**Walking robot kit for children**

**Who and why**
- Children from eight up, at home and in school science clubs, build it themselves.
- They should see how a motor's turning becomes a walk, so the moving parts stay in view.

**What it does**
- Walks on legs across a level table or hard floor, at 30 mm/s or more on fresh cells.
- Each step lifts the body at least 10 mm, so the step is plain to see.
- Never tips over at any point of its step, even on a surface tilted 10° in any direction.
- Drive: 90 rpm running free at 3 V, and 0.039 N m when stalled. Nothing may break when a child holds a leg still.

**Size and mass**
- Stays within 150 mm long, 80 mm wide and 130 mm high in every position, switch included.
- At most 180 g, ready to walk.

**Power**
- 3 V from AA cells (IEC R6, 14.5 x 50.5 mm).
- Cells are changed without tools. A switch stops the robot.

**Building it**
- One small screwdriver and one small spanner.
- No glue, and no soldering by the child.

**Environment and rules**
- Dry rooms.
- Toy safety to EN 71-1 and EN IEC 62115.

**Volume**
- 5,000 kits a year.

---

**One turn, one step**

The brief asks for a walk that a child can follow by eye and that never tips. Legs that step alternately look natural, but with one plate a side the body would hang on a single thin edge beside its centre of mass and fall over. So I let both legs move together. For part of each turn they stand and carry the body forward; for the rest the body stands on a broad sole and the legs swing forward. Something wide is always on the floor.

Each leg hangs on parallel cranks, so it circles without turning. With the cranks level, the sole's underside lies 2.5 mm below the legs' feet. With a throw of 15 mm the body therefore rises 15 - 2.5 = 12.5 mm, and one turn advances it 2 x √(15² - 2.5²) = 29.6 mm. A throw of 8 mm would give 5.5 mm of lift and 15.2 mm a turn, or 23 mm/s even at the free speed of 90 rpm. That misses both targets.

The torque peaks as the body leaves the floor. The moving body weighs about 142 g and its lever is then 14.8 mm: 0.142 x 9.81 x 14.8 = 21 mN m, or 53% of the 39 mN m stall torque. A throw of 20 mm would ask for 28 mN m, 71%, before any friction. I stay at 15.

**Six cranks that must agree**

Two cranks would hold a leg level, but twice a turn both arms lie along the line through their shafts, and the second crank could then turn back the wrong way. I use three a side, with the third shaft 44 mm above the line of the other two, so the three never share a dead point. The upper shaft is driven. The lower two are idler axles 75 mm apart that run right across the body.

One motor per leg would add 31 g and let the legs drift out of step. One yellow TT gear motor, 48:1 with a double shaft, drives both sides and has the brief's speed and torque. From its shaft to its tail with strap it measures 53 mm. Laid flat it would break out of a triangular body, which is only 22.7 mm deep each way from its middle at the shaft's height. Upright, with the shaft 56 mm above the sole, it clears the sole by 3 mm.

Legs and side plates are equilateral triangles of side 110 mm. With 3 mm corners a leg is 105.6 mm long, and its circling sweeps 135.6 mm. A side of 125 mm would sweep just over 150 mm and break the limit.

If a child holds a leg, I let any one pin take the whole stall torque: 39 / 15 = 2.6 N. The leg's middle plane is 20 mm out from the gearbox boss, which puts about 5 MPa into the motor's plastic shaft; acetal yields at some 60 MPa. The idler axle is 2 mm steel. Its weakest place is where its flat begins, 10.7 mm inboard of the leg: 2.6 x 10.7 / 0.48 mm³ = 58 MPa, far below the 200 MPa or so at which even soft steel yields.

The cranks are injection moulded in acetal, 30,000 a year in two shapes. Acetal runs well against wood, and one shot gives hub, arm and leg pin. The 4 mm pin is 3 mm long and the leg is 2.5 mm thick, so a washer-head screw can be drawn tight on the pin and still leave the leg 0.5 mm of float. The idler cranks have a D-shaped bore for a flat on the axle, and both flats lie in one plane, so the cranks line up by themselves. The drive cranks take the flats of the motor shaft. Small crush ribs remove the play in both. I estimate 25 to 60 N to push a crank home; children's hands must prove that.

**Ten flat plates and their screws**

Frame and legs could be moulded, but they come to six plate shapes, the largest 110 mm on a side, and each would need a tool. Laser-cut 2.5 mm plywood needs none, and the beam makes outline, slots and holes in one pass. Countersinks and pilot holes follow.

Two cheeks clamp the motor. Two side plates stand outside them, 38.5 mm over their outer faces. The sole takes tabs from all four plates and is screwed to each, so motor and axles share one base. The front stays open to show the works, and a sloping deck closes the rear and carries the cells. The frame screws run into 1.3 mm slits in the plates' edges, where a 2 mm thread bites both flanks. That does without nuts and brackets.

The idlers run in 2.4 mm holes in a plywood keeper bar, screwed inside each side plate. Holes in the side plates alone would save two bars and four screws. With keepers, a worn bearing slides out of the open front once the axles and its two screws are out, and the frame stays together. The nearer keeper sees 2.6 x 45.7 / 31 = 3.8 N, or 0.77 MPa on 2 x 2.5 mm. Wax is enough lubrication to start with; wear has to be tested.

The drive crank's hub passes an 8.5 mm window in the side plate with about 0.5 mm to spare all round. The plate doesn't bear that shaft, because the gearbox already does.

**Cells, switch and leads**

An open two-cell holder with a knife switch is bought complete. It lies on the rear deck, where the cells snap in and out by hand. Its two leads are soldered to the motor before packing. They pass through open notches in the deck, and since holder and motor both ride on the body, no lead crosses a moving joint. A stall draws about 1 A, and the 26 AWG leads bear about 2 A in free air.

**Order of building**

The motor is bolted between its cheeks with two M2.5 x 28 screws. A 30 mm screw would reach the side plate, and a 25 mm one would not fill its nut. The cheeks go into the sole and are screwed from below. Each side plate gets its keeper first. The motor shaft reaches past the plate's inner face, so the plate is stood in the sole leaning 3° out, tipped upright over the shaft, and screwed. Then come deck, holder, axles with their cranks, drive cranks, legs, pin screws and cells. A drive crank can go on half a turn wrong, but then the leg doesn't fit its pins, and the crank pulls off again.

**Against the brief**

- Speed: to be tested. Walking takes about 9 mN m rms, so 90 x (1 - 9/39) = 69 rpm, or 34 mm/s without slip.
- Lift: met, 12.5 mm.
- Tipping at 10°: met by estimate. On the sole the centre of mass is about 45 mm up and the sole reaches 22.5 mm to each side, which gives some 26°. On the legs it rises to about 54 mm, but they reach 31 mm to each side, some 30°. Lengthways the worst case is on the legs: the centre of mass wanders up to 25 mm from their middle, and their feet reach 49.8 mm, which gives some 29°.
- Drive, 90 rpm and 0.039 N m: met by the motor's rating.
- Held leg: to be tested. The stresses above are low, but a leg blocked in one direction near a dead point is pushed harder than 2.6 N, and a long stall heats the motor. That force and the motor's temperature have to be measured before release.
- Length: met, 135.6 mm swept.
- Width: met, 66 mm over the screw heads, and 70.4 mm with the switch folded right back.
- Height: met, 110 mm at most, and about 118 mm while the switch blade swings past.
- Mass: met, about 160 g. Plywood is 60 g, motor 31, cells 46, the rest 23. I had budgeted 141 g; common plywood takes it past that.
- 3 V, cells changed without tools, switch: met.
- Tools: met, 22 screws and two nuts, no glue. The push fit of the cranks is to be tested.
- Dry rooms: met, and they let the plywood stay bare.
- Toy safety: not met yet, and still to be tested. There is no fuse, so only the cells' own resistance limits a short. Before release the holder needs a resettable fuse between its two cells, tried on a short across its bare contacts, a long stall and the walk. A fuse in a lead would miss that short. In the bought holder the switch blade links the cells directly, so where the fuse can break that link, and its rating, have still to be worked out. The lower crank arms pass the sole's edge at 1.7 mm and could nip a finger. Even close to the hub, 5 mm from the axle, stall torque and sinking body together press with (39 + 21) / 5 = 12 N. That this is too little to crush it isn't shown yet: a pencil held between arm and sole must tell, and if it is crushed, the arms need a guard there.
- Volume: the processes suit 5,000 a year. Not costed.

Two more weak spots stay open. The keeper and holder screws bite in a single 2.5 mm ply, and strip if turned on after they seat. The torque that strips them has to be measured, and if a child's hand reaches it, the ply has to be doubled under their threads and the keeper screws made longer to match. The switch blade, folded fully back, can touch a leg that stopped toward the rear; the circuit is open well before that, but the holder still needs a stop that halts the blade short of the legs.

design.py (build123d, millimetres) builds the pieces and their assembly, and ends with product, the parts list, where each made piece names the folder of its shop programs. Its other words: bodies: what moves as one, the first standing still; joins: how the copies of a body hold; joints: a tree, each at 0 in the pose drawn; holds_by: the pair that keeps a setting, or hand, or load; stops: copies that meet at the end of a range; loops: pins that close a linkage; cables: drawn only; order: each copy with the way it comes from, and how far; show: about six seconds of the product at work; yearly: how many are made in a year; spec: the ratings, loads, sizes and flows of such a product; drives: what moves each axis; balances: it walks, flies, swims or balances; tolerances: datums, sizes and fits that matter, by piece.

FILE: design.py
"""Triangular plywood crank walker: one gear motor swings two triangular legs on six parallel cranks."""

import math

from build123d import *


SIDES = (-1, 1)
ON_PLANE = (Align.CENTER, Align.CENTER, Align.MIN)
UNDER_PLANE = (Align.CENTER, Align.CENTER, Align.MAX)

# Plywood and its joints
PLY = 2.5
TAB = 12
TAB_LEAD = 0.5
SLOT_PLAY, TAB_PLAY = 0.3, 0.2              # across the ply, and along a tab
SCREW_HOLE = 2.4
COUNTERSINK = 4.2
NOTCH_WIDTH, NOTCH_DEPTH = 1.3, 8.2         # a notch in a plate's edge, whose flanks take a screw's thread

# The triangle of legs and side plates. Heights count from its base, "_AT" down a slope from its sharp apex.
TRIANGLE = 110
SLOPE = 60
TIP_RADIUS = 3
APEX = TRIANGLE * math.sin(math.radians(SLOPE))

# Axes
AXLE_PITCH = 75
AXLE_HEIGHT = 12
SHAFT_HEIGHT = 56
THROW = 15
CRANK_ANGLE = 35            # from straight down, toward the open end
AXLES = [(side * AXLE_PITCH / 2, AXLE_HEIGHT) for side in SIDES]
SHAFT = (0, SHAFT_HEIGHT)
AXES = [SHAFT, *AXLES]

# Side plates, sole and deck
SIDE_PITCH = 36
SIDE_TAB_Y = 33
SIDE_TAB_AT = 47.5
AXLE_NOTCH, AXLE_NOTCH_WIDTH = 10, 2.8
SHAFT_WINDOW = 8.5          # clears the drive crank's hub
SOLE_SCREW_Y = 20
PANEL_WIDTH = 45
PANEL_RADIUS = 2.5
SOLE_LENGTH = 96
DECK_AT = 10
DECK_LENGTH = 67

# Motor cheeks
CHEEK_FOOT = 48
CHEEK_TAB_Y = (CHEEK_FOOT - TAB) / 2
CHEEK_TOP_AT = 25.5
CHEEK_TAB_AT = 34
CHEEK_SCREW_AT = 44
CHEEK_SHOULDER_AT = 49
CHEEK_WAIST, CHEEK_WAIST_AT = 12, 53                # how far the waist lies inside the slope, and where
BOSS_SEAT, PEG_HOLE = 7.5, 4.5
CAN_WINDOW, CAN_WINDOW_HEIGHT, CAN_WINDOW_Z = 20, 14, 22        # clears the strap's hook and airs the motor

# Axle keepers
KEEPER_NOSE = 6.5
KEEPER_BOSS = 3.5
KEEPER_WINDOW, KEEPER_WINDOW_HEIGHT = 40, 10
KEEPER_SCREW_Y, KEEPER_SCREW_Z = 33, 19
KEEPER_SCREW_HOLE = 2.1     # close on the screws, which so place the keeper
KEEPER_SCREWS = [(side * KEEPER_SCREW_Y, KEEPER_SCREW_Z) for side in SIDES]

# Rods and cranks
ROD = 2
ROD_PLAY = 0.4
ROD_CHAMFER = 0.3
ROD_FLAT, ROD_FLAT_LENGTH = 1.5, 8                  # across the D at each end of an axle
END_PLAY = 0.45
HUB, HUB_NOSE = 5.4, 0.6
HUB_LENGTH = 9
HUB_BORE, HUB_DEPTH = 2.1, 7.8
DRIVE_HUB, DRIVE_HUB_FLATS = 7.6, 5.8
SOCKET, SOCKET_FLATS, SOCKET_DEPTH = 5.5, 3.7, 5.5  # for the TT motor's 5.4 x 3.6 shaft
HUB_CORE, HUB_CORE_FLATS, HUB_FLOOR = 4.5, 2.7, 1.5                         # core-out behind the socket
# Short crush ribs are all that is tight, so a crank goes home by hand with 25 to 60 N
BORE_RIB, BORE_RIB_LENGTH, BORE_RIB_ANGLE, BORE_RIB_CREST = 0.3, 2, 50, 1.92
SOCKET_RIB, SOCKET_RIB_LENGTH, SOCKET_RIB_PITCH, SOCKET_RIB_CREST = 0.8, 3, 2.6, 3.5
LEAD_IN = 0.3
ARM_WIDTH = 5
ARM_THICKNESS, ARM_BLEND = 4.5, 0.8
SHORT_THROW = 10
POCKET_AT, POCKET_LENGTH, POCKET_WIDTH, POCKET_DEPTH = 5.2, 6, 2, 3         # core-out
PIN, PIN_LENGTH, PIN_PLAY, PIN_LEAD = 4, 3, 0.5, 0.2                        # the crank's own pin, which the leg runs on
DRAFT, DEEP_DRAFT = 1, 0.5

# Screws: one blunt washer-head tapping screw for crank pins, keepers and holder, countersunk wood screws in the frame, M2.5 through the motor
TAPPING, TAPPING_LENGTH, TAPPING_PITCH = 2, 6, 0.8
TAPPING_HEAD, TAPPING_WASHER = (3.5, 1.3), (5.5, 0.4)
PILOT, WOOD_PILOT = 0.8 * TAPPING, 0.7 * TAPPING
BOLT, BOLT_LENGTH, BOLT_HOLE = 2.5, 28, 2.9
BOLT_HEAD = (5, 2.1)
BOLT_NUT = (5, 2)
WOOD_SCREW, WOOD_SCREW_LENGTH, WOOD_SCREW_HEAD, WOOD_SCREW_POINT = 2, 10, 4, 2.4
SUNK = (COUNTERSINK - WOOD_SCREW_HEAD) / 2

# TT gear motor, 48:1; heights count from its output shaft
BOX_WIDTH, BOX_DEPTH, BOX_LENGTH = 18.8, 22.5, 37
NOSE, NOSE_RADIUS = 11.2, 4
LUG_WIDTH, LUG_SIZE, LUG_HOLE = 2.8, 5, 2.8
SEAM = 0.2
MOUNT_HOLE, MOUNT_PITCH, MOUNT_FROM_NOSE = 3, 17.5, 31.8
MOUNTS = [(side * MOUNT_PITCH / 2, NOSE - MOUNT_FROM_NOSE) for side in SIDES]
BOSS, BOSS_HEIGHT = 7.2, 0.8
PEG, PEG_HEIGHT, PEG_Z = 4, 1.8, -11
CASE_SCREW, CASE_SCREW_Y, CASE_SCREW_Z, CASE_SCREW_SUNK = 3.4, 6, -23.4, 0.6                # heads of the screws that shut the gearbox
NECK, NECK_FLATS, NECK_LENGTH = 22.4, 17.2, 12
HOOK, HOOK_HEIGHT, HOOK_Z = 4, 2, -32                                       # holds the strap
CAN, CAN_FLATS, CAN_LENGTH = 20, 15, 7.5
CAP_LENGTH, CAP_BOSS, CAP_BOSS_LENGTH = 4.5, 10, 2.5
CAP_KEY, CAP_KEY_LENGTH = 3, 1
CAN_EAR, CAN_SHEET = 1, 0.4
STRAP, STRAP_WIDTH = 0.7, 9
TAG, TAG_WIDTH, TAG_LENGTH, TAG_X = 0.4, 2, 3, 3.5
OUTPUT, OUTPUT_FLATS, OUTPUT_SPAN = 5.4, 3.6, 36.8
OUTPUT_FLAT_LENGTH, OUTPUT_BORE, OUTPUT_PLAY = 7.9, 1.9, 0.1
NECK_Z = NOSE - BOX_LENGTH
CAN_Z = NECK_Z - NECK_LENGTH
CAP_Z = CAN_Z - CAN_LENGTH
TAG_Z = CAP_Z - CAP_LENGTH / 2
TAIL_Z = CAP_Z - CAP_LENGTH - CAP_BOSS_LENGTH

# Two-AA holder with knife switch (cells to IEC R6); the switch is at its -y end
HOLDER_AT = 14
HOLDER_LENGTH, HOLDER_WIDTH, HOLDER_HEIGHT = 58, 32, 15
HOLDER_WALL, HOLDER_RADIUS = 1.2, 3.5
FINGER_Y, FINGER_LENGTH, FINGER_HEIGHT, FINGER_RADIUS = 13, 13, 13.4, 2
DIVIDER, DIVIDER_Y, DIVIDER_LENGTH, DIVIDER_HEIGHT = 0.6, 23, 7, 7
FLOOR_HOLE, FLOOR_HOLE_PITCH, FLOOR_HOLES = 2.2, 8, 5
END_HOLE, END_HOLE_Z = 1.4, 12
END_LINE, END_LINE_HEIGHT, END_BAR = 0.4, 10, 2
CELL, CELL_LENGTH, CELL_GRAMS = 14.3, 50.3, 23
CELL_BUTTON, CELL_BUTTON_HEIGHT, CELL_EDGE = 5.1, 1.2, 0.4
CELL_X, CELL_Z, CELL_BED = 7.4, 8.5, 14.5
CELL_SLANT = 15             # a cell goes in leaning so far toward the other
EYELET, EYELET_BORE, EYELET_RIM, EYELET_RIM_HEIGHT = 3, 2, 5.2, 0.6
EYELET_SEAT, EYELET_SEAT_DEPTH, EYELET_ROLL = 6.4, 0.4, 0.5
BLADE, BLADE_WIDTH, BLADE_LENGTH = 0.5, 5, 30
BLADE_NOTCH, BLADE_ARCH, BLADE_BLEND = 4.2, 4, 1
JAW, JAW_LIP, JAW_FLARE = 6.4, 8.4, 0.6                                     # the switch eyelet's dished flange
JAW_SHOULDER, JAW_LIFT, JAW_PLAY = 3.6, 0.2, 0.1
SPRING_WIRE, SPRING_TURNS, SPRING_BASE, SPRING_TIP = 0.5, 3, 5, 9
SPRING_RIM = 4.4
HOLDER_SCREWS = (0, 2 * FLOOR_HOLE_PITCH)
LEAD, LEAD_NOTCH = 1.3, 1.1
HOLDER_MIDDLE_AT = HOLDER_AT + HOLDER_LENGTH / 2
LEAD_AT = HOLDER_AT + HOLDER_LENGTH + EYELET_RIM_HEIGHT - EYELET_SEAT_DEPTH + LEAD / 2
HOLDER_INSIDE = HOLDER_LENGTH / 2 - HOLDER_WALL
CONTACT_Y = HOLDER_INSIDE - BLADE - EYELET_RIM_HEIGHT
SPRING_LENGTH = 2 * CONTACT_Y - CELL_LENGTH

# Across the walker, from its middle
CHEEK_X = (BOX_WIDTH + PLY) / 2
SIDE_X = SIDE_PITCH / 2
KEEPER_X = SIDE_X - PLY
CRANK_X = SIDE_X + PLY / 2 + END_PLAY + HUB_LENGTH
LEG_X = CRANK_X + PIN_LENGTH / 2
ROD_END_X = CRANK_X - HUB_LENGTH + HUB_DEPTH
AXLE_LENGTH = 2 * ROD_END_X
SOCKET_FLOOR = CRANK_X - OUTPUT_SPAN / 2
DRIVE_HUB_LENGTH = SOCKET_FLOOR + SOCKET_DEPTH
# The sole is screwed to both cheeks and both side plates, and so ties the motor to the axles
SOLE_SCREWS = [*[(side * CHEEK_X, 0) for side in SIDES], *[(side * SIDE_X, end * SOLE_SCREW_Y) for side in SIDES for end in SIDES]]
DECK_SCREWS = [(side * CHEEK_X, CHEEK_SCREW_AT - DECK_AT) for side in SIDES]
DECK_PILOTS = [(0, HOLDER_MIDDLE_AT + y - DECK_AT) for y in HOLDER_SCREWS]
SIDE_LEAN = 3               # a side plate is stood in the sole leaning out, and set upright over the motor's shaft


def on_slope(at, side=1, out=0):
    """A place on a slanted edge of the triangle: x runs along the edge, y out of it."""
    return Pos(0, APEX) * Rot(0, 0, -side * SLOPE) * Pos(side * at, out)


def triangle():
    with BuildSketch() as outline:
        Polygon((-TRIANGLE / 2, 0), (TRIANGLE / 2, 0), (0, APEX), align=None)
        fillet(outline.vertices(), TIP_RADIUS)
    return outline.sketch


def tab():
    """A tab that stands on the x axis, with a lead-in at both corners."""
    with BuildSketch() as outline:
        Rectangle(TAB, PLY, align=(Align.CENTER, Align.MIN))
        chamfer(outline.vertices().group_by(Axis.Y)[-1], TAB_LEAD)
    return outline.sketch


def make_leg():
    outline = triangle()
    with BuildPart() as leg:
        with BuildSketch():
            add(outline)
            with Locations(*AXES):
                Circle((PIN + PIN_PLAY) / 2, mode=Mode.SUBTRACT)
        extrude(amount=PLY)
    return leg.part


def make_side_plate():
    outline, tongue = triangle(), tab()
    with BuildPart() as plate:
        with BuildSketch():
            add(outline)
            # Tabs for sole and deck; both slopes have one, so the plate fits either way round
            with Locations(*[Pos(side * SIDE_TAB_Y, 0) * Rot(0, 0, 180) for side in SIDES], *[on_slope(SIDE_TAB_AT, side) for side in SIDES]):
                add(tongue)
            with Locations(*[(side * SOLE_SCREW_Y, 0) for side in SIDES]):
                Rectangle(NOTCH_WIDTH, 2 * NOTCH_DEPTH, mode=Mode.SUBTRACT)
            # Notches square to the slopes, which clear the axles and let wax in to their bearings
            for side, axle in zip(SIDES, AXLES):
                with Locations(Pos(*axle) * Rot(0, 0, 90 - side * SLOPE) * Pos(AXLE_NOTCH / 2, 0)):
                    SlotCenterToCenter(AXLE_NOTCH, AXLE_NOTCH_WIDTH, mode=Mode.SUBTRACT)
            with Locations(SHAFT):
                Circle(SHAFT_WINDOW / 2, mode=Mode.SUBTRACT)
            with Locations(*KEEPER_SCREWS):
                Circle(KEEPER_SCREW_HOLE / 2, mode=Mode.SUBTRACT)
        extrude(amount=PLY)
    return plate.part


def make_motor_cheek():
    tongue = tab()
    corners = [Vector(CHEEK_FOOT / 2, 0), *[place.position for place in (on_slope(CHEEK_WAIST_AT, out=-CHEEK_WAIST), on_slope(CHEEK_SHOULDER_AT), on_slope(CHEEK_TOP_AT))]]
    with BuildPart() as cheek:
        with BuildSketch():
            Polygon(*[(p.X, p.Y) for p in corners], *[(-p.X, p.Y) for p in reversed(corners)], align=None)
            with Locations(*[Pos(side * CHEEK_TAB_Y, 0) * Rot(0, 0, 180) for side in SIDES], *[on_slope(CHEEK_TAB_AT, side) for side in SIDES]):
                add(tongue)
            # Notches for the sole's screw and for the deck's
            with Locations(Pos(0, 0), *[on_slope(CHEEK_SCREW_AT, side) for side in SIDES]):
                Rectangle(NOTCH_WIDTH, 2 * NOTCH_DEPTH, mode=Mode.SUBTRACT)
            # Seat of the TT gear motor: shaft boss, peg and mounting holes
            with Locations(SHAFT):
                Circle(BOSS_SEAT / 2, mode=Mode.SUBTRACT)
                with Locations((0, PEG_Z)):
                    Circle(PEG_HOLE / 2, mode=Mode.SUBTRACT)
                with Locations(*MOUNTS):
                    Circle(BOLT_HOLE / 2, mode=Mode.SUBTRACT)
            with Locations((0, CAN_WINDOW_Z)):
                RectangleRounded(CAN_WINDOW, CAN_WINDOW_HEIGHT, PANEL_RADIUS, mode=Mode.SUBTRACT)
        extrude(amount=PLY)
    return cheek.part


def make_axle_keeper():
    """A bar inside the side plate, whose two round holes are the axles' bearings."""
    bottom, top = AXLE_HEIGHT - KEEPER_NOSE, KEEPER_SCREW_Z + KEEPER_BOSS
    with BuildPart() as keeper:
        with BuildSketch() as outline:
            with Locations((0, bottom)):
                Rectangle(2 * (KEEPER_SCREW_Y + KEEPER_BOSS), top - bottom, align=(Align.CENTER, Align.MIN))
            fillet(outline.vertices().group_by(Axis.Y)[-1], KEEPER_BOSS)
            with Locations((0, AXLE_HEIGHT)):
                SlotCenterToCenter(AXLE_PITCH, 2 * KEEPER_NOSE)
            with Locations(*AXLES):
                Circle((ROD + ROD_PLAY) / 2, mode=Mode.SUBTRACT)
            with Locations(*KEEPER_SCREWS):
                Circle(WOOD_PILOT / 2, mode=Mode.SUBTRACT)
            with Locations((0, (bottom + top) / 2)):
                SlotOverall(KEEPER_WINDOW, KEEPER_WINDOW_HEIGHT, mode=Mode.SUBTRACT)
        extrude(amount=PLY)
    return keeper.part


def make_sole():
    """Its countersunk face goes to the floor."""
    with BuildPart() as sole:
        with BuildSketch():
            RectangleRounded(PANEL_WIDTH, SOLE_LENGTH, PANEL_RADIUS)
            for x, y in ((SIDE_X, SIDE_TAB_Y), (CHEEK_X, CHEEK_TAB_Y)):
                with GridLocations(2 * x, 2 * y, 2, 2):
                    Rectangle(PLY + SLOT_PLAY, TAB + TAB_PLAY, mode=Mode.SUBTRACT)
        extrude(amount=PLY)
        with Locations(*[(x, y, PLY) for x, y in SOLE_SCREWS]):
            CounterSinkHole(SCREW_HOLE / 2, COUNTERSINK / 2, PLY, 90)
    return sole.part


def make_battery_deck():
    """Its origin is the middle of its upper end; y runs down the slope."""
    with BuildPart() as deck:
        with BuildSketch():
            RectangleRounded(PANEL_WIDTH, DECK_LENGTH, PANEL_RADIUS, align=(Align.CENTER, Align.MIN))
            with Locations(*[(side * x, at - DECK_AT) for side in SIDES for x, at in ((SIDE_X, SIDE_TAB_AT), (CHEEK_X, CHEEK_TAB_AT))]):
                Rectangle(PLY + SLOT_PLAY, TAB + TAB_PLAY, mode=Mode.SUBTRACT)
            with Locations(*DECK_PILOTS):
                Circle(WOOD_PILOT / 2, mode=Mode.SUBTRACT)
            # Open notches that pinch the leads, which go in and out without unsoldering
            for side in SIDES:
                SlotCenterPoint((side * CELL_X, DECK_LENGTH), (side * CELL_X, LEAD_AT - DECK_AT), LEAD_NOTCH, mode=Mode.SUBTRACT)
        extrude(amount=PLY)
        with Locations(*[(x, y, PLY) for x, y in DECK_SCREWS]):
            CounterSinkHole(SCREW_HOLE / 2, COUNTERSINK / 2, PLY, 90)
    return deck.part


def flatted(diameter, flats):
    with BuildSketch() as section:
        Circle(diameter / 2)
        Rectangle(flats, 2 * diameter, mode=Mode.INTERSECT)
    return section.sketch


def crank_blank(hub):
    """The face toward the leg lies on z = 0, the hub points to the body and the arm along x."""
    with BuildPart() as blank:
        add(hub)
        with BuildSketch():
            with Locations((THROW / 2, 0)):
                SlotCenterToCenter(THROW, ARM_WIDTH)
        extrude(amount=ARM_THICKNESS, taper=DRAFT)
        back = blank.faces().filter_by(Axis.Z).sort_by(Axis.Z)[-2]
        fillet(back.edges().filter_by_position(Axis.X, 0, POCKET_AT), ARM_BLEND)
        with BuildSketch():
            with Locations((POCKET_AT, 0)):
                SlotOverall(POCKET_LENGTH, POCKET_WIDTH)
        extrude(amount=POCKET_DEPTH, taper=DRAFT, mode=Mode.SUBTRACT)
        with Locations((SHORT_THROW, 0)):
            Cylinder(PILOT / 2, ARM_THICKNESS, align=ON_PLANE, mode=Mode.SUBTRACT)
        # The pin stands 0.5 proud of the leg, so the screw is drawn tight on it and the leg stays free
        with Locations((THROW, 0)):
            Cone(PIN / 2 - PIN_LENGTH * math.tan(math.radians(DEEP_DRAFT)), PIN / 2, PIN_LENGTH, align=UNDER_PLANE)
        chamfer(blank.edges().group_by(Axis.Z)[0], PIN_LEAD)
        with Locations(Plane((THROW, 0, -PIN_LENGTH), z_dir=(0, 0, -1))):
            CounterSinkHole(PILOT / 2, TAPPING / 2, PIN_LENGTH + ARM_THICKNESS, 60)
    return blank.part


def make_crank():
    """The idlers' crank. Two ribs push the axle's flat onto the flat of the D bore, which lines the arm up with the one opposite."""
    with BuildPart() as hub:
        Cone(HUB / 2, HUB / 2 - HUB_LENGTH * math.tan(math.radians(DRAFT)), HUB_LENGTH, align=ON_PLANE)
        chamfer(hub.edges().group_by(Axis.Z)[-1], HUB_NOSE)
    blank, floor = crank_blank(hub.part), Plane.XY.offset(HUB_LENGTH - HUB_DEPTH)
    with BuildPart() as crank:
        add(blank)
        with BuildSketch(floor):
            Circle(HUB_BORE / 2)
            with Locations((ROD_FLAT - ROD / 2, 0)):
                Rectangle(ROD, HUB, align=(Align.MIN, Align.CENTER), mode=Mode.SUBTRACT)
        extrude(amount=HUB_DEPTH, mode=Mode.SUBTRACT)
        chamfer(crank.faces().sort_by(Axis.Z)[-1].inner_wires()[0].edges(), LEAD_IN)
        with BuildSketch(floor):
            with Locations(*[Rot(0, 0, side * BORE_RIB_ANGLE) for side in SIDES]):
                Rectangle(HUB_BORE, BORE_RIB, align=(Align.MAX, Align.CENTER))
            Circle(BORE_RIB_CREST / 2, mode=Mode.SUBTRACT)
        extrude(amount=BORE_RIB_LENGTH)
    return crank.part


def make_drive_crank():
    """Its hub reaches through the side plate and over the flats of the TT motor's shaft, whose end stops on the socket's floor."""
    outside, socket, core = flatted(DRIVE_HUB, DRIVE_HUB_FLATS), flatted(SOCKET, SOCKET_FLATS), flatted(HUB_CORE, HUB_CORE_FLATS)
    with BuildPart() as hub:
        extrude(outside, amount=DRIVE_HUB_LENGTH, taper=DEEP_DRAFT)
    blank = crank_blank(hub.part)
    with BuildPart() as crank:
        add(blank)
        extrude(Pos(0, 0, SOCKET_FLOOR) * socket, amount=SOCKET_DEPTH, mode=Mode.SUBTRACT)
        chamfer(crank.faces().sort_by(Axis.Z)[-1].inner_wires()[0].edges(), LEAD_IN)
        extrude(Pos(0, 0, SOCKET_FLOOR) * core, amount=SOCKET_FLOOR - HUB_FLOOR, dir=(0, 0, -1), taper=DEEP_DRAFT, mode=Mode.SUBTRACT)
        # Two ribs on each flat take out the play; their points lead the shaft in
        with GridLocations(SOCKET_RIB_CREST + SOCKET_RIB, SOCKET_RIB_PITCH, 2, 2):
            with Locations((0, 0, SOCKET_FLOOR + SOCKET_RIB_LENGTH)):
                Cylinder(SOCKET_RIB / 2, SOCKET_RIB_LENGTH, align=UNDER_PLANE)
                Cone(SOCKET_RIB / 2, 0, 2 * SOCKET_RIB, align=ON_PLANE)
    return crank.part


def make_idler_axle():
    """Plated wire. The flats at its two ends lie in one plane, and set its cranks in phase."""
    with BuildPart() as axle:
        Cylinder(ROD / 2, AXLE_LENGTH, align=ON_PLANE)
        chamfer(axle.edges().filter_by(GeomType.CIRCLE), ROD_CHAMFER)
        with Locations(*[(ROD_FLAT - ROD / 2, 0, z) for z in (0, AXLE_LENGTH - ROD_FLAT_LENGTH)]):
            Box(ROD, ROD, ROD_FLAT_LENGTH, align=(Align.MIN, Align.CENTER, Align.MIN), mode=Mode.SUBTRACT)
    return axle.part


def screw(profile, head, face):
    """Turned from (radius, z) points that run from the tip to the head's face, with a cross recess."""
    with BuildPart() as body:
        with BuildSketch(Plane.XZ) as section:
            Polygon((0, profile[0][1]), *profile, (0, face), align=None)
            if face:
                fillet(section.vertices().group_by(Axis.Y)[-1].sort_by(Axis.X)[-1], face / 2)
        revolve(axis=Axis.Z)
        with BuildSketch(Plane.XY.offset(face)):
            for turn in (0, 90):
                Rectangle(head / 2, head / 8, rotation=turn)
        extrude(amount=-head / 5, mode=Mode.SUBTRACT)
    return body.part


def tipped(thread, length):
    """A shank with a blunt, chamfered tip."""
    return [(thread / 2 - LEAD_IN, -length), (thread / 2, LEAD_IN - length), (thread / 2, 0)]


def make_frame_screw():
    """Holds sole and deck on their tabs"""
    radius, rim = WOOD_SCREW / 2, WOOD_SCREW_HEAD / 2
    return screw([(radius / 10, -WOOD_SCREW_LENGTH), (radius, WOOD_SCREW_POINT - WOOD_SCREW_LENGTH), (radius, radius - rim), (rim, 0)], WOOD_SCREW_HEAD, 0)


def tapping_screw():
    (diameter, height), (washer, rim) = TAPPING_HEAD, TAPPING_WASHER
    return screw([*tipped(TAPPING, TAPPING_LENGTH), (washer / 2, 0), (washer / 2, rim), (diameter / 2, rim), (diameter / 2, height)], diameter, height)


def make_keeper_screw():
    """It cuts its thread through the keeper, and works as a dowel: the axles load it only in shear."""
    return tapping_screw()


def make_holder_screw():
    """It cuts its thread through the deck"""
    return tapping_screw()


def make_pin_screw():
    """Its washer head seats on the crank's pin, and keeps the leg on."""
    return tapping_screw()


def make_motor_screw():
    """28 is a trade length: 25 doesn't fill the nut, and 30 meets the side plate."""
    diameter, height = BOLT_HEAD
    return screw([*tipped(BOLT, BOLT_LENGTH), (diameter / 2, 0), (diameter / 2, height)], diameter, height)


def make_motor_nut():
    flats, height = BOLT_NUT
    with BuildPart() as nut:
        with BuildSketch():
            RegularPolygon(flats / 2, 6, major_radius=False)
            Circle(BOLT / 2, mode=Mode.SUBTRACT)
        extrude(amount=height)
    return nut.part


def make_gearbox():
    """The output shaft runs along x through the origin, and the motor hangs below."""
    neck = flatted(NECK, NECK_FLATS)
    with BuildPart() as box:
        with BuildSketch(Plane.YZ) as side:
            with Locations((0, NOSE)):
                Rectangle(BOX_DEPTH, BOX_LENGTH, align=(Align.CENTER, Align.MAX))
            fillet(side.vertices().group_by(Axis.Y)[-1], NOSE_RADIUS)
        extrude(amount=BOX_WIDTH / 2, both=True)
        # Seam between the two halves
        with BuildSketch(Plane.YZ):
            add(side.sketch_local)
            offset(amount=-SEAM, mode=Mode.SUBTRACT)
        extrude(amount=SEAM / 2, both=True, mode=Mode.SUBTRACT)
        with BuildSketch(Plane.YZ):
            with Locations((0, NOSE + LUG_SIZE / 2)):
                Rectangle(LUG_SIZE, LUG_SIZE)
                Circle(LUG_HOLE / 2, mode=Mode.SUBTRACT)
        extrude(amount=LUG_WIDTH / 2, both=True)
        extrude(Pos(0, 0, NECK_Z) * neck, amount=-NECK_LENGTH)
        with Locations((0, 0, HOOK_Z)):
            Box(NECK_FLATS + 2 * HOOK_HEIGHT, HOOK, HOOK)
        with Locations(Plane.YZ):
            Cylinder(BOSS / 2, BOX_WIDTH + 2 * BOSS_HEIGHT)
            with Locations((0, PEG_Z, BOX_WIDTH / 2)):
                Cylinder(PEG / 2, PEG_HEIGHT, align=ON_PLANE)
            Cylinder((OUTPUT + OUTPUT_PLAY) / 2, OUTPUT_SPAN, mode=Mode.SUBTRACT)
            with Locations(*MOUNTS):
                Cylinder(MOUNT_HOLE / 2, OUTPUT_SPAN, mode=Mode.SUBTRACT)
        # Two sunk cross heads on the peg's side
        with BuildSketch(Plane.YZ.offset(BOX_WIDTH / 2)):
            with Locations(*[(side * CASE_SCREW_Y, CASE_SCREW_Z) for side in SIDES]):
                Circle(CASE_SCREW / 2 + SEAM)
                Circle(CASE_SCREW / 2, mode=Mode.SUBTRACT)
                for turn in (0, 90):
                    Rectangle(CASE_SCREW / 2, CASE_SCREW / 8, rotation=turn)
        extrude(amount=-CASE_SCREW_SUNK, mode=Mode.SUBTRACT)
    return box.part


def make_output_shaft():
    with BuildPart() as shaft:
        Cylinder(OUTPUT / 2, OUTPUT_SPAN)
        with Locations(*[Plane((0, 0, side * OUTPUT_SPAN / 2), x_dir=(1, 0, 0), z_dir=(0, 0, side)) for side in SIDES]):
            Cylinder(OUTPUT_BORE / 2, OUTPUT_FLAT_LENGTH, align=UNDER_PLANE, mode=Mode.SUBTRACT)
            with GridLocations(OUTPUT_FLATS + OUTPUT, 0, 2, 1):
                Box(OUTPUT, OUTPUT, OUTPUT_FLAT_LENGTH, align=UNDER_PLANE, mode=Mode.SUBTRACT)
    return shaft.part


def make_motor_can():
    section = flatted(CAN, CAN_FLATS)
    with BuildPart() as can:
        extrude(Pos(0, 0, CAN_Z) * section, amount=-CAN_LENGTH)
        # The ear that clinches the brush cap
        with Locations((0, (CAP_KEY_LENGTH - CAN - CAN_SHEET) / 2, CAP_Z)):
            Box(CAN_EAR, CAN_SHEET, CAN_EAR, align=UNDER_PLANE)
    return can.part


def make_brush_cap():
    section = flatted(CAN, CAN_FLATS)
    with BuildPart() as cap:
        extrude(Pos(0, 0, CAP_Z) * section, amount=-CAP_LENGTH)
        with Locations((0, 0, TAIL_Z)):
            Cylinder(CAP_BOSS / 2, CAP_BOSS_LENGTH, align=ON_PLANE)
        # Recess for the can's clinching ear
        with Locations((0, -CAN / 2, CAP_Z)):
            Box(CAP_KEY, CAP_KEY_LENGTH, CAP_KEY, align=UNDER_PLANE, mode=Mode.SUBTRACT)
    return cap.part


def make_motor_strap():
    with BuildPart() as strap:
        with BuildSketch(Plane.XZ) as band:
            with Locations((0, TAIL_Z - STRAP)):
                Rectangle(NECK_FLATS + 2 * STRAP, HOOK_Z + HOOK - TAIL_Z + STRAP, align=(Align.CENTER, Align.MIN))
            with Locations((0, TAIL_Z)):
                Rectangle(NECK_FLATS, BOX_LENGTH, align=(Align.CENTER, Align.MIN), mode=Mode.SUBTRACT)
            inside, outside = band.vertices().group_by(Axis.Y)[1], band.vertices().group_by(Axis.Y)[0]
            fillet(inside + outside, CAP_BOSS_LENGTH)
        extrude(amount=STRAP_WIDTH / 2, both=True)
        with Locations((0, 0, HOOK_Z)):
            Box(OUTPUT_SPAN, HOOK, HOOK, mode=Mode.SUBTRACT)
    return strap.part


def make_motor_tag():
    """A solder tag that stands out of the brush cap along y."""
    with BuildPart() as tag:
        with BuildSketch(Plane.YZ):
            Rectangle(TAG_LENGTH, TAG_WIDTH, align=(Align.MIN, Align.CENTER))
            with Locations((TAG_LENGTH - TAG_WIDTH / 2, 0)):
                Circle(TAG_WIDTH / 4, mode=Mode.SUBTRACT)
        extrude(amount=TAG / 2, both=True)
    return tag.part


def make_battery_holder():
    """Its origin is the middle of its underside."""
    beds = [(side * CELL_X, CELL_Z) for side in SIDES]
    with BuildPart() as holder:
        # Four fingers curl over the cells. Side by side, the cells pass them only by bending them 0.7
        with BuildSketch(Plane.XZ):
            with Locations((0, CELL_Z)):
                SlotOverall(HOLDER_WIDTH, HOLDER_WIDTH - 2 * CELL_X)
            Rectangle(HOLDER_WIDTH, CELL_Z, align=(Align.CENTER, Align.MIN))
            with Locations((0, CELL_Z)):
                SlotCenterToCenter(2 * CELL_X, CELL_BED, mode=Mode.SUBTRACT)
                Rectangle(2 * CELL_X + CELL_BED, HOLDER_HEIGHT, align=(Align.CENTER, Align.MAX), mode=Mode.SUBTRACT)
        extrude(amount=HOLDER_INSIDE, both=True)
        with BuildSketch(Plane.YZ):
            with GridLocations(2 * FINGER_Y, 0, 2, 1):
                RectangleRounded(FINGER_LENGTH, 2 * FINGER_HEIGHT, FINGER_RADIUS)
        extrude(amount=HOLDER_WIDTH, both=True, mode=Mode.INTERSECT)
        # Floor, and low side walls on which the switch blade stops
        with BuildSketch(Plane.XZ):
            Rectangle(HOLDER_WIDTH, CELL_Z - BLADE_WIDTH / 2, align=(Align.CENTER, Align.MIN))
            with Locations((0, HOLDER_WALL)):
                Rectangle(HOLDER_WIDTH - 2 * HOLDER_WALL, HOLDER_HEIGHT, align=(Align.CENTER, Align.MIN), mode=Mode.SUBTRACT)
        extrude(amount=HOLDER_INSIDE, both=True)
        with GridLocations(0, FLOOR_HOLE_PITCH, 1, FLOOR_HOLES):
            Hole(FLOOR_HOLE / 2, HOLDER_WALL)
        # End walls
        with BuildSketch(*[Plane.XZ.offset(side * (HOLDER_LENGTH - HOLDER_WALL) / 2) for side in SIDES]) as end:
            Rectangle(HOLDER_WIDTH, HOLDER_HEIGHT, align=(Align.CENTER, Align.MIN))
            fillet(end.vertices().group_by(Axis.Y)[-1], HOLDER_RADIUS)
        extrude(amount=HOLDER_WALL / 2, both=True)
        # Dividers between the cells
        with BuildSketch(Plane.YZ) as dividers:
            with GridLocations(2 * DIVIDER_Y, 0, 2, 1):
                Rectangle(DIVIDER_LENGTH, DIVIDER_HEIGHT, align=(Align.CENTER, Align.MIN))
            fillet(dividers.vertices().group_by(Axis.Y)[-1], FINGER_RADIUS)
        extrude(amount=DIVIDER / 2, both=True)
        with BuildSketch(Plane.XZ.offset(-HOLDER_INSIDE)):
            with Locations(*beds):
                Circle(EYELET_RIM / 2)
        extrude(amount=BLADE)
        # Both end walls: eyelet seats, a lead hole, and a centre line that ends in a bar
        for side in SIDES:
            with Locations(Plane((0, side * HOLDER_LENGTH / 2, 0), x_dir=(-side, 0, 0), z_dir=(0, side, 0))):
                with Locations(*beds):
                    CounterBoreHole(EYELET / 2, EYELET_SEAT / 2, EYELET_SEAT_DEPTH, HOLDER_WALL + BLADE)
                with Locations((0, END_HOLE_Z)):
                    Hole(END_HOLE / 2, HOLDER_WALL)
                Box(END_LINE, END_LINE_HEIGHT, END_LINE, align=(Align.CENTER, Align.MIN, Align.MAX), mode=Mode.SUBTRACT)
                with Locations((0, END_LINE_HEIGHT)):
                    Box(END_BAR, END_LINE, END_LINE, align=UNDER_PLANE, mode=Mode.SUBTRACT)
    return holder.part


def eyelet(holds_spring):
    """Its inner flange lies on z = 0; its rolled rim is outside the holder."""
    top = 2 * EYELET_RIM_HEIGHT + BLADE + HOLDER_WALL - EYELET_SEAT_DEPTH
    with BuildPart() as rivet:
        Cylinder(EYELET / 2, top, align=ON_PLANE)
        with Locations((0, 0, 0), (0, 0, top - EYELET_RIM_HEIGHT)):
            Cylinder(EYELET_RIM / 2, EYELET_RIM_HEIGHT, align=ON_PLANE)
        fillet(rivet.edges().group_by(Axis.Z)[-1], EYELET_ROLL)
        if holds_spring:
            # A second rim, rolled over the spring's end coil
            Cylinder(EYELET / 2, SPRING_WIRE, align=UNDER_PLANE)
            with Locations((0, 0, -SPRING_WIRE)):
                Cylinder(SPRING_RIM / 2, EYELET_ROLL, align=UNDER_PLANE)
        with Locations((0, 0, top)):
            CounterSinkHole(EYELET_BORE / 2, EYELET_BORE / 2 + LEAD_IN, 2 * top, 90)
    return rivet.part


def make_contact_eyelet():
    return eyelet(holds_spring=False)


def make_spring_eyelet():
    return eyelet(holds_spring=True)


def make_switch_eyelet():
    """The switch's jaw. It slides in the end wall, and the cell spring on its back clamps the blade between its dished flange and the wall with 4 N.
    The blade lifts its shoulder 0.2 off the wall; with the blade out, the flange's lip leaves a mouth of 0.9 for it"""
    shank, face = (EYELET - JAW_PLAY) / 2, EYELET_RIM_HEIGHT
    shoulder, rim = face + BLADE - JAW_LIFT, face + BLADE + HOLDER_WALL - EYELET_SEAT_DEPTH + JAW_LIFT
    top, back = rim + EYELET_RIM_HEIGHT, -SPRING_WIRE - EYELET_ROLL
    spring_seat = [(SPRING_RIM / 2, back), (SPRING_RIM / 2, -SPRING_WIRE), (EYELET / 2, -SPRING_WIRE), (EYELET / 2, 0)]
    flange = [(JAW / 2, 0), (JAW_LIP / 2, face / 2 - JAW_FLARE), (JAW_LIP / 2, face - JAW_FLARE), (JAW / 2, face)]
    stem = [(JAW_SHOULDER / 2, face), (JAW_SHOULDER / 2, shoulder), (shank, shoulder), (shank, rim), (EYELET_RIM / 2, rim), (EYELET_RIM / 2, top)]
    with BuildPart() as jaw:
        with BuildSketch(Plane.XZ) as section:
            Polygon((0, back), *spring_seat, *flange, *stem, (0, top), align=None)
            fillet(section.vertices().group_by(Axis.Y)[-1].sort_by(Axis.X)[-1], EYELET_ROLL)
        revolve(axis=Axis.Z)
        with Locations((0, 0, top)):
            CounterSinkHole(EYELET_BORE / 2, EYELET_BORE / 2 + LEAD_IN, top - back, 90)
    return jaw.part


def make_cell_spring():
    rise = SPRING_LENGTH - SPRING_WIRE
    with BuildPart() as spring:
        with BuildLine() as path:
            Helix(rise / SPRING_TURNS, rise, SPRING_BASE / 2, center=(0, 0, SPRING_WIRE / 2), cone_angle=math.degrees(math.atan2((SPRING_TIP - SPRING_BASE) / 2, rise)))
        with BuildSketch(Plane(path.line @ 0, z_dir=path.line % 0)):
            Circle(SPRING_WIRE / 2)
        sweep(is_frenet=True)
        for diameter, bore, z in ((SPRING_BASE, EYELET, 0), (SPRING_TIP, SPRING_TIP - 2 * SPRING_WIRE, rise)):
            with BuildSketch(Plane.XY.offset(z)):
                Circle(diameter / 2 + SPRING_WIRE)
                Circle(bore / 2, mode=Mode.SUBTRACT)
            extrude(amount=SPRING_WIRE)
    return spring.part


def make_switch_blade():
    """It is riveted under one eyelet, which that cell's spring presses on it as well, and arches over the stem of the other."""
    with BuildPart() as blade:
        with BuildSketch() as outline:
            with Locations((2 * CELL_X, 0)):
                Circle(BLADE_NOTCH / 2 + BLADE_ARCH)
                Rectangle(BLADE_LENGTH, BLADE_LENGTH, align=(Align.CENTER, Align.MAX), mode=Mode.SUBTRACT)
            Rectangle(BLADE_LENGTH, BLADE_WIDTH, align=(Align.MIN, Align.CENTER))
            fillet(outline.vertices().group_by(Axis.X)[-1], BLADE_WIDTH / 4)
            fillet(outline.vertices().group_by(Axis.Y)[-1].sort_by(Axis.X)[1:3], BLADE_BLEND)
            Circle(BLADE_WIDTH / 2)
            Circle(EYELET / 2, mode=Mode.SUBTRACT)
            with Locations((2 * CELL_X, -BLADE_WIDTH / 2)):
                SlotCenterToCenter(BLADE_WIDTH, BLADE_NOTCH, rotation=90, mode=Mode.SUBTRACT)
        extrude(amount=BLADE)
    return blade.part


def make_cell():
    with BuildPart() as cell:
        Cylinder(CELL / 2, CELL_LENGTH - CELL_BUTTON_HEIGHT, align=ON_PLANE)
        chamfer(cell.edges().filter_by(GeomType.CIRCLE), CELL_EDGE)
        Cylinder(CELL_BUTTON / 2, CELL_LENGTH, align=ON_PLANE)
    return cell.part


ARM = Vector(0, -math.sin(math.radians(CRANK_ANGLE)), -math.cos(math.radians(CRANK_ANGLE)))
BODY = Pos(0, 0, -THROW * ARM.Z)
LEGS = Pos(0, THROW * ARM.Y, 0)
MOTOR = BODY * Pos(0, *SHAFT)
REAR = BODY * Pos(0, 0, APEX) * Rot(-SLOPE, 0, 0)       # y runs down the rear slope, z out of it
HOLDER = REAR * Pos(0, HOLDER_MIDDLE_AT, PLY)
DECK = REAR * Pos(0, DECK_AT, 0)
SOLE = BODY * Rot(0, 180, 0)
TAG_Y = math.sqrt((CAN / 2) ** 2 - (TAG_X - TAG / 2) ** 2)


def upright(x):
    """Stands a flat plate on its base, with its middle plane at x."""
    return Plane.YZ.offset(x - PLY / 2).location


def across(x, place, sign, x_dir=ARM):
    """At x and the (y, z) place, with the piece's z toward +x or -x."""
    return Plane((x, *place), x_dir=x_dir, z_dir=(sign, 0, 0)).location


def along_cell(side, y, sign):
    """On a cell's axis in the holder, with the piece's z toward +y or -y."""
    return HOLDER * Plane((side * CELL_X, y, CELL_Z), x_dir=(1, 0, 0), z_dir=(0, sign, 0)).location


def point(frame, x, y, z):
    return list((frame * Pos(x, y, z)).position)


def way(frame, x, y, z):
    return list((frame * Pos(x, y, z)).position - frame.position)

if __name__ == "__main__":
    leg, side_plate, cheek, keeper = make_leg(), make_side_plate(), make_motor_cheek(), make_axle_keeper()
    crank, drive_crank, axle = make_crank(), make_drive_crank(), make_idler_axle()
    frame_screw, keeper_screw, pin_screw = make_frame_screw(), make_keeper_screw(), make_pin_screw()
    motor_screw, motor_nut, holder_screw = make_motor_screw(), make_motor_nut(), make_holder_screw()
    tag, contact_eyelet, spring, cell = make_motor_tag(), make_contact_eyelet(), make_cell_spring(), make_cell()
    assembly = Compound(children=[
        SOLE * make_sole(),  # Sole-1
        *[BODY * upright(side * SIDE_X) * side_plate for side in SIDES],  # Side plate
        *[BODY * upright(side * CHEEK_X) * cheek for side in SIDES],  # Motor cheek
        *[BODY * upright(side * KEEPER_X) * keeper for side in SIDES],  # Axle keeper
        DECK * make_battery_deck(),  # Battery deck-1
        *[LEGS * upright(side * LEG_X) * leg for side in SIDES],  # Leg
        MOTOR * make_gearbox(),  # Gearbox-1
        MOTOR * make_motor_can(),  # Motor can-1
        MOTOR * make_brush_cap(),  # Brush cap-1
        MOTOR * make_motor_strap(),  # Motor strap-1
        *[MOTOR * Pos(side * TAG_X, TAG_Y, TAG_Z) * tag for side in SIDES],  # Motor tag
        BODY * across(0, SHAFT, 1) * make_output_shaft(),  # Output shaft-1
        *[BODY * across(side * CRANK_X, SHAFT, -side) * drive_crank for side in SIDES],  # Drive crank
        *[BODY * across(-ROD_END_X, place, 1) * axle for place in AXLES],  # Idler axle
        *[BODY * across(side * CRANK_X, place, -side) * crank for place in AXLES for side in SIDES],  # Crank
        *[LEGS * across(side * (CRANK_X + PIN_LENGTH), place, side) * pin_screw for place in AXES for side in SIDES],  # Pin screw
        *[MOTOR * across(-CHEEK_X - PLY / 2, place, -1) * motor_screw for place in MOUNTS],  # Motor screw
        *[MOTOR * across(CHEEK_X + PLY / 2, place, 1, (0, 1, 0)) * motor_nut for place in MOUNTS],  # Motor nut
        *[DECK * Pos(x, y, PLY - SUNK) * frame_screw for x, y in DECK_SCREWS],  # Frame screw
        *[SOLE * Pos(x, y, PLY - SUNK) * frame_screw for x, y in SOLE_SCREWS],  # Frame screw
        *[BODY * across(side * (SIDE_X + PLY / 2), place, side) * keeper_screw for side in SIDES for place in KEEPER_SCREWS],  # Keeper screw
        *[HOLDER * Pos(0, y, HOLDER_WALL) * holder_screw for y in HOLDER_SCREWS],  # Holder screw
        HOLDER * make_battery_holder(),  # Battery holder-1
        *[along_cell(side, side * CONTACT_Y, side) * contact_eyelet for side in SIDES],  # Contact eyelet
        along_cell(-1, CONTACT_Y, 1) * make_spring_eyelet(),  # Spring eyelet-1
        along_cell(1, -CONTACT_Y, -1) * make_switch_eyelet(),  # Switch eyelet-1
        *[along_cell(side, -side * CONTACT_Y, side) * spring for side in SIDES],  # Cell spring
        along_cell(-1, BLADE - HOLDER_INSIDE, -1) * make_switch_blade(),  # Switch blade-1
        *[along_cell(side, side * (CONTACT_Y - CELL_LENGTH), side) * cell for side in SIDES],  # Cell
    ])


def copies(name, *numbers):
    return [f"{name}-{n}" for n in numbers]


def put(names, source, travel):
    return {"put": names, "from": list(source), "travel": travel}


def from_both_sides(name, left, right, travel):
    return [put(copies(name, *left), (-1, 0, 0), travel), put(copies(name, *right), (1, 0, 0), travel)]


def fit_side(name, side, plate, keeper_screws, frame_screws):
    """The keeper is screwed to its side plate on the bench; the plate is then stood in the sole and screwed to it at once."""
    lean = {"at": point(BODY, side * (SIDE_X + PLY / 2), 0, 0), "axis": [0, side, 0], "angle": SIDE_LEAN}
    return [{"group": name, "steps": [{"put": copies("Side plate", plate)}, put(copies("Axle keeper", plate), (-side, 0, 0), 10), put(copies("Keeper screw", *keeper_screws), (side, 0, 0), 10)]},
            {"put": [f"@{name}"], "turn": lean, "path": [[0, 0, PLY + 1], [side * 20, 0, 0]]},
            put(copies("Frame screw", *frame_screws), (0, 0, -1), 12)]


def fit_axle(name, axle, left, right):
    """With one crank on, the axle goes through both keepers; the other crank fits only in line with the first."""
    return [{"group": name, "steps": [{"put": copies("Idler axle", axle)}, put(copies("Crank", left), (-1, 0, 0), 12)]},
            put([f"@{name}"], (-1, 0, 0), AXLE_LENGTH), put(copies("Crank", right), X, 12)]


def lead(side, finish):
    """From the holder's lower eyelet through its notch in the deck and over the rear axle to the motor's tag."""
    return {"d": LEAD, "finish": finish, "through": [
        *[["body", point(REAR, side * CELL_X, LEAD_AT, out), way(REAR, 0, 0, -1)] for out in (PLY + CELL_Z, 0)],
        ["body", point(MOTOR, side * TAG_X, TAG_Y + TAG_LENGTH, TAG_Z), [0, -1, 0]]]}


GEAR_MOTOR = "TT gear motor 3-6 V, 48:1 gearbox, double shaft, 90 rpm and 0.15 A at 3 V"
STALL_TORQUE = 0.039        # N m at 3 V; walking takes 0.009 rms, and 0.021 as the body leaves the floor
CELL_HOLDER = "battery holder 2 x AA 3 V with knife switch and leads"
TAPPING_SCREW = {"bought": f"PWB {TAPPING} x {TAPPING_LENGTH} x {TAPPING_WASHER[0]}, stock pan washer-head tapping screw with blunt tip", "material": "bolt steel 23MnB4", "finish": "nickel", "grams": 0.25,
                 "threads": [{"male": True, "d": TAPPING, "pitch": -TAPPING_PITCH, "from": [0, 0, 0], "to": [0, 0, -TAPPING_LENGTH]}]}
MOTOR_PARTS = ["Gearbox-1", "Motor can-1", "Brush cap-1", "Motor strap-1", "Motor tag-1", "Motor tag-2", "Output shaft-1"]
HOLDER_PARTS = ["Battery holder-1", *copies("Contact eyelet", 1, 2), "Spring eyelet-1", "Switch eyelet-1", *copies("Cell spring", 1, 2), "Switch blade-1"]
X = [1, 0, 0]
OUT_OF_REAR = way(REAR, 0, 0, 1)

product = {
    "name": "Triangular plywood crank walker, a toy walking robot kit",
    "yearly": 5000,
    "pieces": {
        "Sole": {"folder": "sole", "material": "plywood"},
        "Side plate": {"folder": "side_plate", "material": "plywood"},
        "Motor cheek": {"folder": "motor_cheek", "material": "plywood"},
        "Axle keeper": {"folder": "axle_keeper", "material": "plywood"},
        "Battery deck": {"folder": "battery_deck", "material": "plywood"},
        "Leg": {"folder": "leg", "material": "plywood"},
        "Crank": {"folder": "crank", "material": "acetal (POM)", "finish": "white plastic"},
        "Drive crank": {"folder": "drive_crank", "material": "acetal (POM)", "finish": "white plastic"},
        "Idler axle": {"folder": "idler_axle", "material": "cold-heading steel C10C", "finish": "nickel"},
        "Gearbox": {"bought": GEAR_MOTOR, "material": "ABS", "finish": "#e6cd1e plastic", "grams": 12.5},
        "Motor can": {"bought": GEAR_MOTOR, "material": "steel DC01", "finish": "zinc steel", "grams": 15},
        "Brush cap": {"bought": GEAR_MOTOR, "material": "PA6", "finish": "#d9920f plastic", "grams": 1.5},
        "Motor strap": {"bought": GEAR_MOTOR, "material": "PVC", "finish": "clear", "grams": 0.4},
        "Motor tag": {"bought": GEAR_MOTOR, "material": "brass C260", "finish": "brass", "grams": 0.02},
        "Output shaft": {"bought": GEAR_MOTOR, "material": "acetal (POM)", "finish": "white plastic", "grams": 1.1},
        "Battery holder": {"bought": CELL_HOLDER, "material": "ABS", "finish": "black plastic", "grams": 6.5},
        "Contact eyelet": {"bought": CELL_HOLDER, "material": "brass C260", "finish": "brass", "grams": 0.2},
        "Spring eyelet": {"bought": CELL_HOLDER, "material": "brass C260", "finish": "brass", "grams": 0.25},
        "Switch eyelet": {"bought": CELL_HOLDER, "material": "brass C260", "finish": "brass", "grams": 0.4},
        "Cell spring": {"bought": CELL_HOLDER, "material": "spring steel", "finish": "nickel", "grams": 0.2},
        "Switch blade": {"bought": CELL_HOLDER, "material": "spring steel", "finish": "nickel", "grams": 0.6},
        "Cell": {"bought": "CELL AA", "grams": CELL_GRAMS},
        "Frame screw": {"bought": f"WOOD {WOOD_SCREW}x{WOOD_SCREW_LENGTH}"},
        "Keeper screw": TAPPING_SCREW,
        "Holder screw": TAPPING_SCREW,
        "Pin screw": TAPPING_SCREW,
        "Motor screw": {"bought": f"ISO7045 M{BOLT}x{BOLT_LENGTH}"},
        "Motor nut": {"bought": f"ISO4032 M{BOLT}"},
    },
    "bodies": {
        "body": ["Sole-1"],
        "drive shaft": ["Output shaft-1", *copies("Drive crank", 1, 2), *copies("Pin screw", 1, 2)],
        "front axle": ["Idler axle-1", *copies("Crank", 1, 2), *copies("Pin screw", 3, 4)],
        "rear axle": ["Idler axle-2", *copies("Crank", 3, 4), *copies("Pin screw", 5, 6)],
        "left leg": ["Leg-1"],
        "right leg": ["Leg-2"],
        "blade": ["Switch blade-1"],
    },
    "joins": [
        *[["Output shaft-1", f"Drive crank-{n}", "press"] for n in (1, 2)],
        *[[f"Idler axle-{n}", f"Crank-{2 * n - k}", "press"] for n in (1, 2) for k in (1, 0)],
        *[[f"Cell-{n}", "Battery holder-1", "snap"] for n in (1, 2)],
    ],
    "joints": [
        {"name": "drive", "type": "hinge", "on": "body", "moves": "drive shaft", "at": point(BODY, 0, *SHAFT), "axis": X},
        *[{"name": name, "type": "hinge", "on": "body", "moves": name, "at": point(BODY, 0, *place), "axis": X} for name, place in zip(("front axle", "rear axle"), AXLES)],
        *[{"name": name, "type": "hinge", "on": "drive shaft", "moves": name, "at": point(LEGS, side * LEG_X, *SHAFT), "axis": X} for name, side in zip(("left leg", "right leg"), SIDES)],
        {"name": "switch", "type": "hinge", "on": "body", "moves": "blade", "at": point(HOLDER, -CELL_X, BLADE / 2 - HOLDER_INSIDE, CELL_Z), "axis": way(HOLDER, 0, -1, 0),
         "range": [0, 180], "holds_by": ["Switch blade-1", "Contact eyelet-1"]},
    ],
    "stops": [{"joint": "switch", "at": angle, "between": ["Switch blade-1", "Battery holder-1"]} for angle in (0, 180)],
    "loops": [{"between": [leg_name, axle_name], "at": point(LEGS, side * LEG_X, *place), "axis": X}
              for leg_name, side in zip(("left leg", "right leg"), SIDES) for axle_name, place in zip(("front axle", "rear axle"), AXLES)],
    "drives": [{"joint": "drive", "by": ["Gearbox-1", "Output shaft-1"], "rated": 0.02, "peak": STALL_TORQUE, "speed": 540, "brake": False}],
    "balances": True,       # it walks, but always stands firm on its sole or on both legs
    # One rail: 3 V from two AA cells, 0.15 A running free and about 1 A stalled. The knife switch links the two cells, and is the only stop.
    # Such kits have no fuse: the leads bear the stall current, and only the cells' own resistance limits a short.
    # The gear motor is the only load and has no driver: the red 26 AWG lead takes plus to its right tag, the black one returns from its left tag.
    "cables": [lead(-1, "black plastic"), lead(1, "red plastic")],
    "order": [
        # The holder's leads are soldered to the bare motor on the bench, and the holder lies beside the work until the deck is on
        {"put": ["Sole-1"]},
        {"group": "motor", "steps": [{"put": MOTOR_PARTS}, *from_both_sides("Motor cheek", [1], [2], 12), put(copies("Motor screw", 1, 2), (-1, 0, 0), 32), put(copies("Motor nut", 1, 2), X, 10)]},
        put(["@motor"], (0, 0, 1), 10),
        put(copies("Frame screw", 3, 4), (0, 0, -1), 12),
        # The sole lies turned over, so its screws count from the right
        *fit_side("left side", -1, 1, (1, 2), (7, 8)),
        *fit_side("right side", 1, 2, (3, 4), (5, 6)),
        put(["Battery deck-1"], OUT_OF_REAR, 10),
        put(copies("Frame screw", 1, 2), OUT_OF_REAR, 12),
        put(HOLDER_PARTS, OUT_OF_REAR, 10),
        put(copies("Holder screw", 1, 2), OUT_OF_REAR, 22),
        *fit_axle("front axle", 1, 1, 2),
        *fit_axle("rear axle", 2, 3, 4),
        *from_both_sides("Drive crank", [1], [2], 18),
        *from_both_sides("Leg", [1], [2], 10),
        *from_both_sides("Pin screw", [1, 3, 5], [2, 4, 6], 10),
        *[put(copies("Cell", n), way(REAR * Rot(0, -side * CELL_SLANT, 0), 0, 0, 1), 20) for n, side in zip((1, 2), SIDES)],
    ],
    "show": [{"move": {"switch": 60}, "seconds": 0.5}, {"move": {"switch": 0}, "seconds": 0.5}, {"move": {"drive": 1440}, "seconds": 5, "steady": True}],
    "tolerances": {"Crank": {"datums": [[SHORT_THROW, ARM_WIDTH / 3, 0], [-HUB_BORE / 2, 0, HUB_LENGTH / 2]],
                             "features": [{"at": point(Rot(0, 0, BORE_RIB_ANGLE), -BORE_RIB_CREST / 2, 0, HUB_LENGTH - HUB_DEPTH + BORE_RIB_LENGTH / 2), "size": [-0.03, 0.04]},
                                          {"at": [THROW, PIN / 2, -PIN_LENGTH / 2], "position": 0.15}]},
                   "Drive crank": {"datums": [[SHORT_THROW, ARM_WIDTH / 3, 0], [0, SOCKET / 2, DRIVE_HUB_LENGTH - SOCKET_DEPTH / 2]],
                                   "features": [{"at": [THROW, PIN / 2, -PIN_LENGTH / 2], "position": 0.15}]}},
    "spec": {"grams": 95 + 2 * CELL_GRAMS, "volts": 3, "use": "toy", "rpm": 90, "loads": [{"joint": "drive", "newton_metres": STALL_TORQUE}]},
}
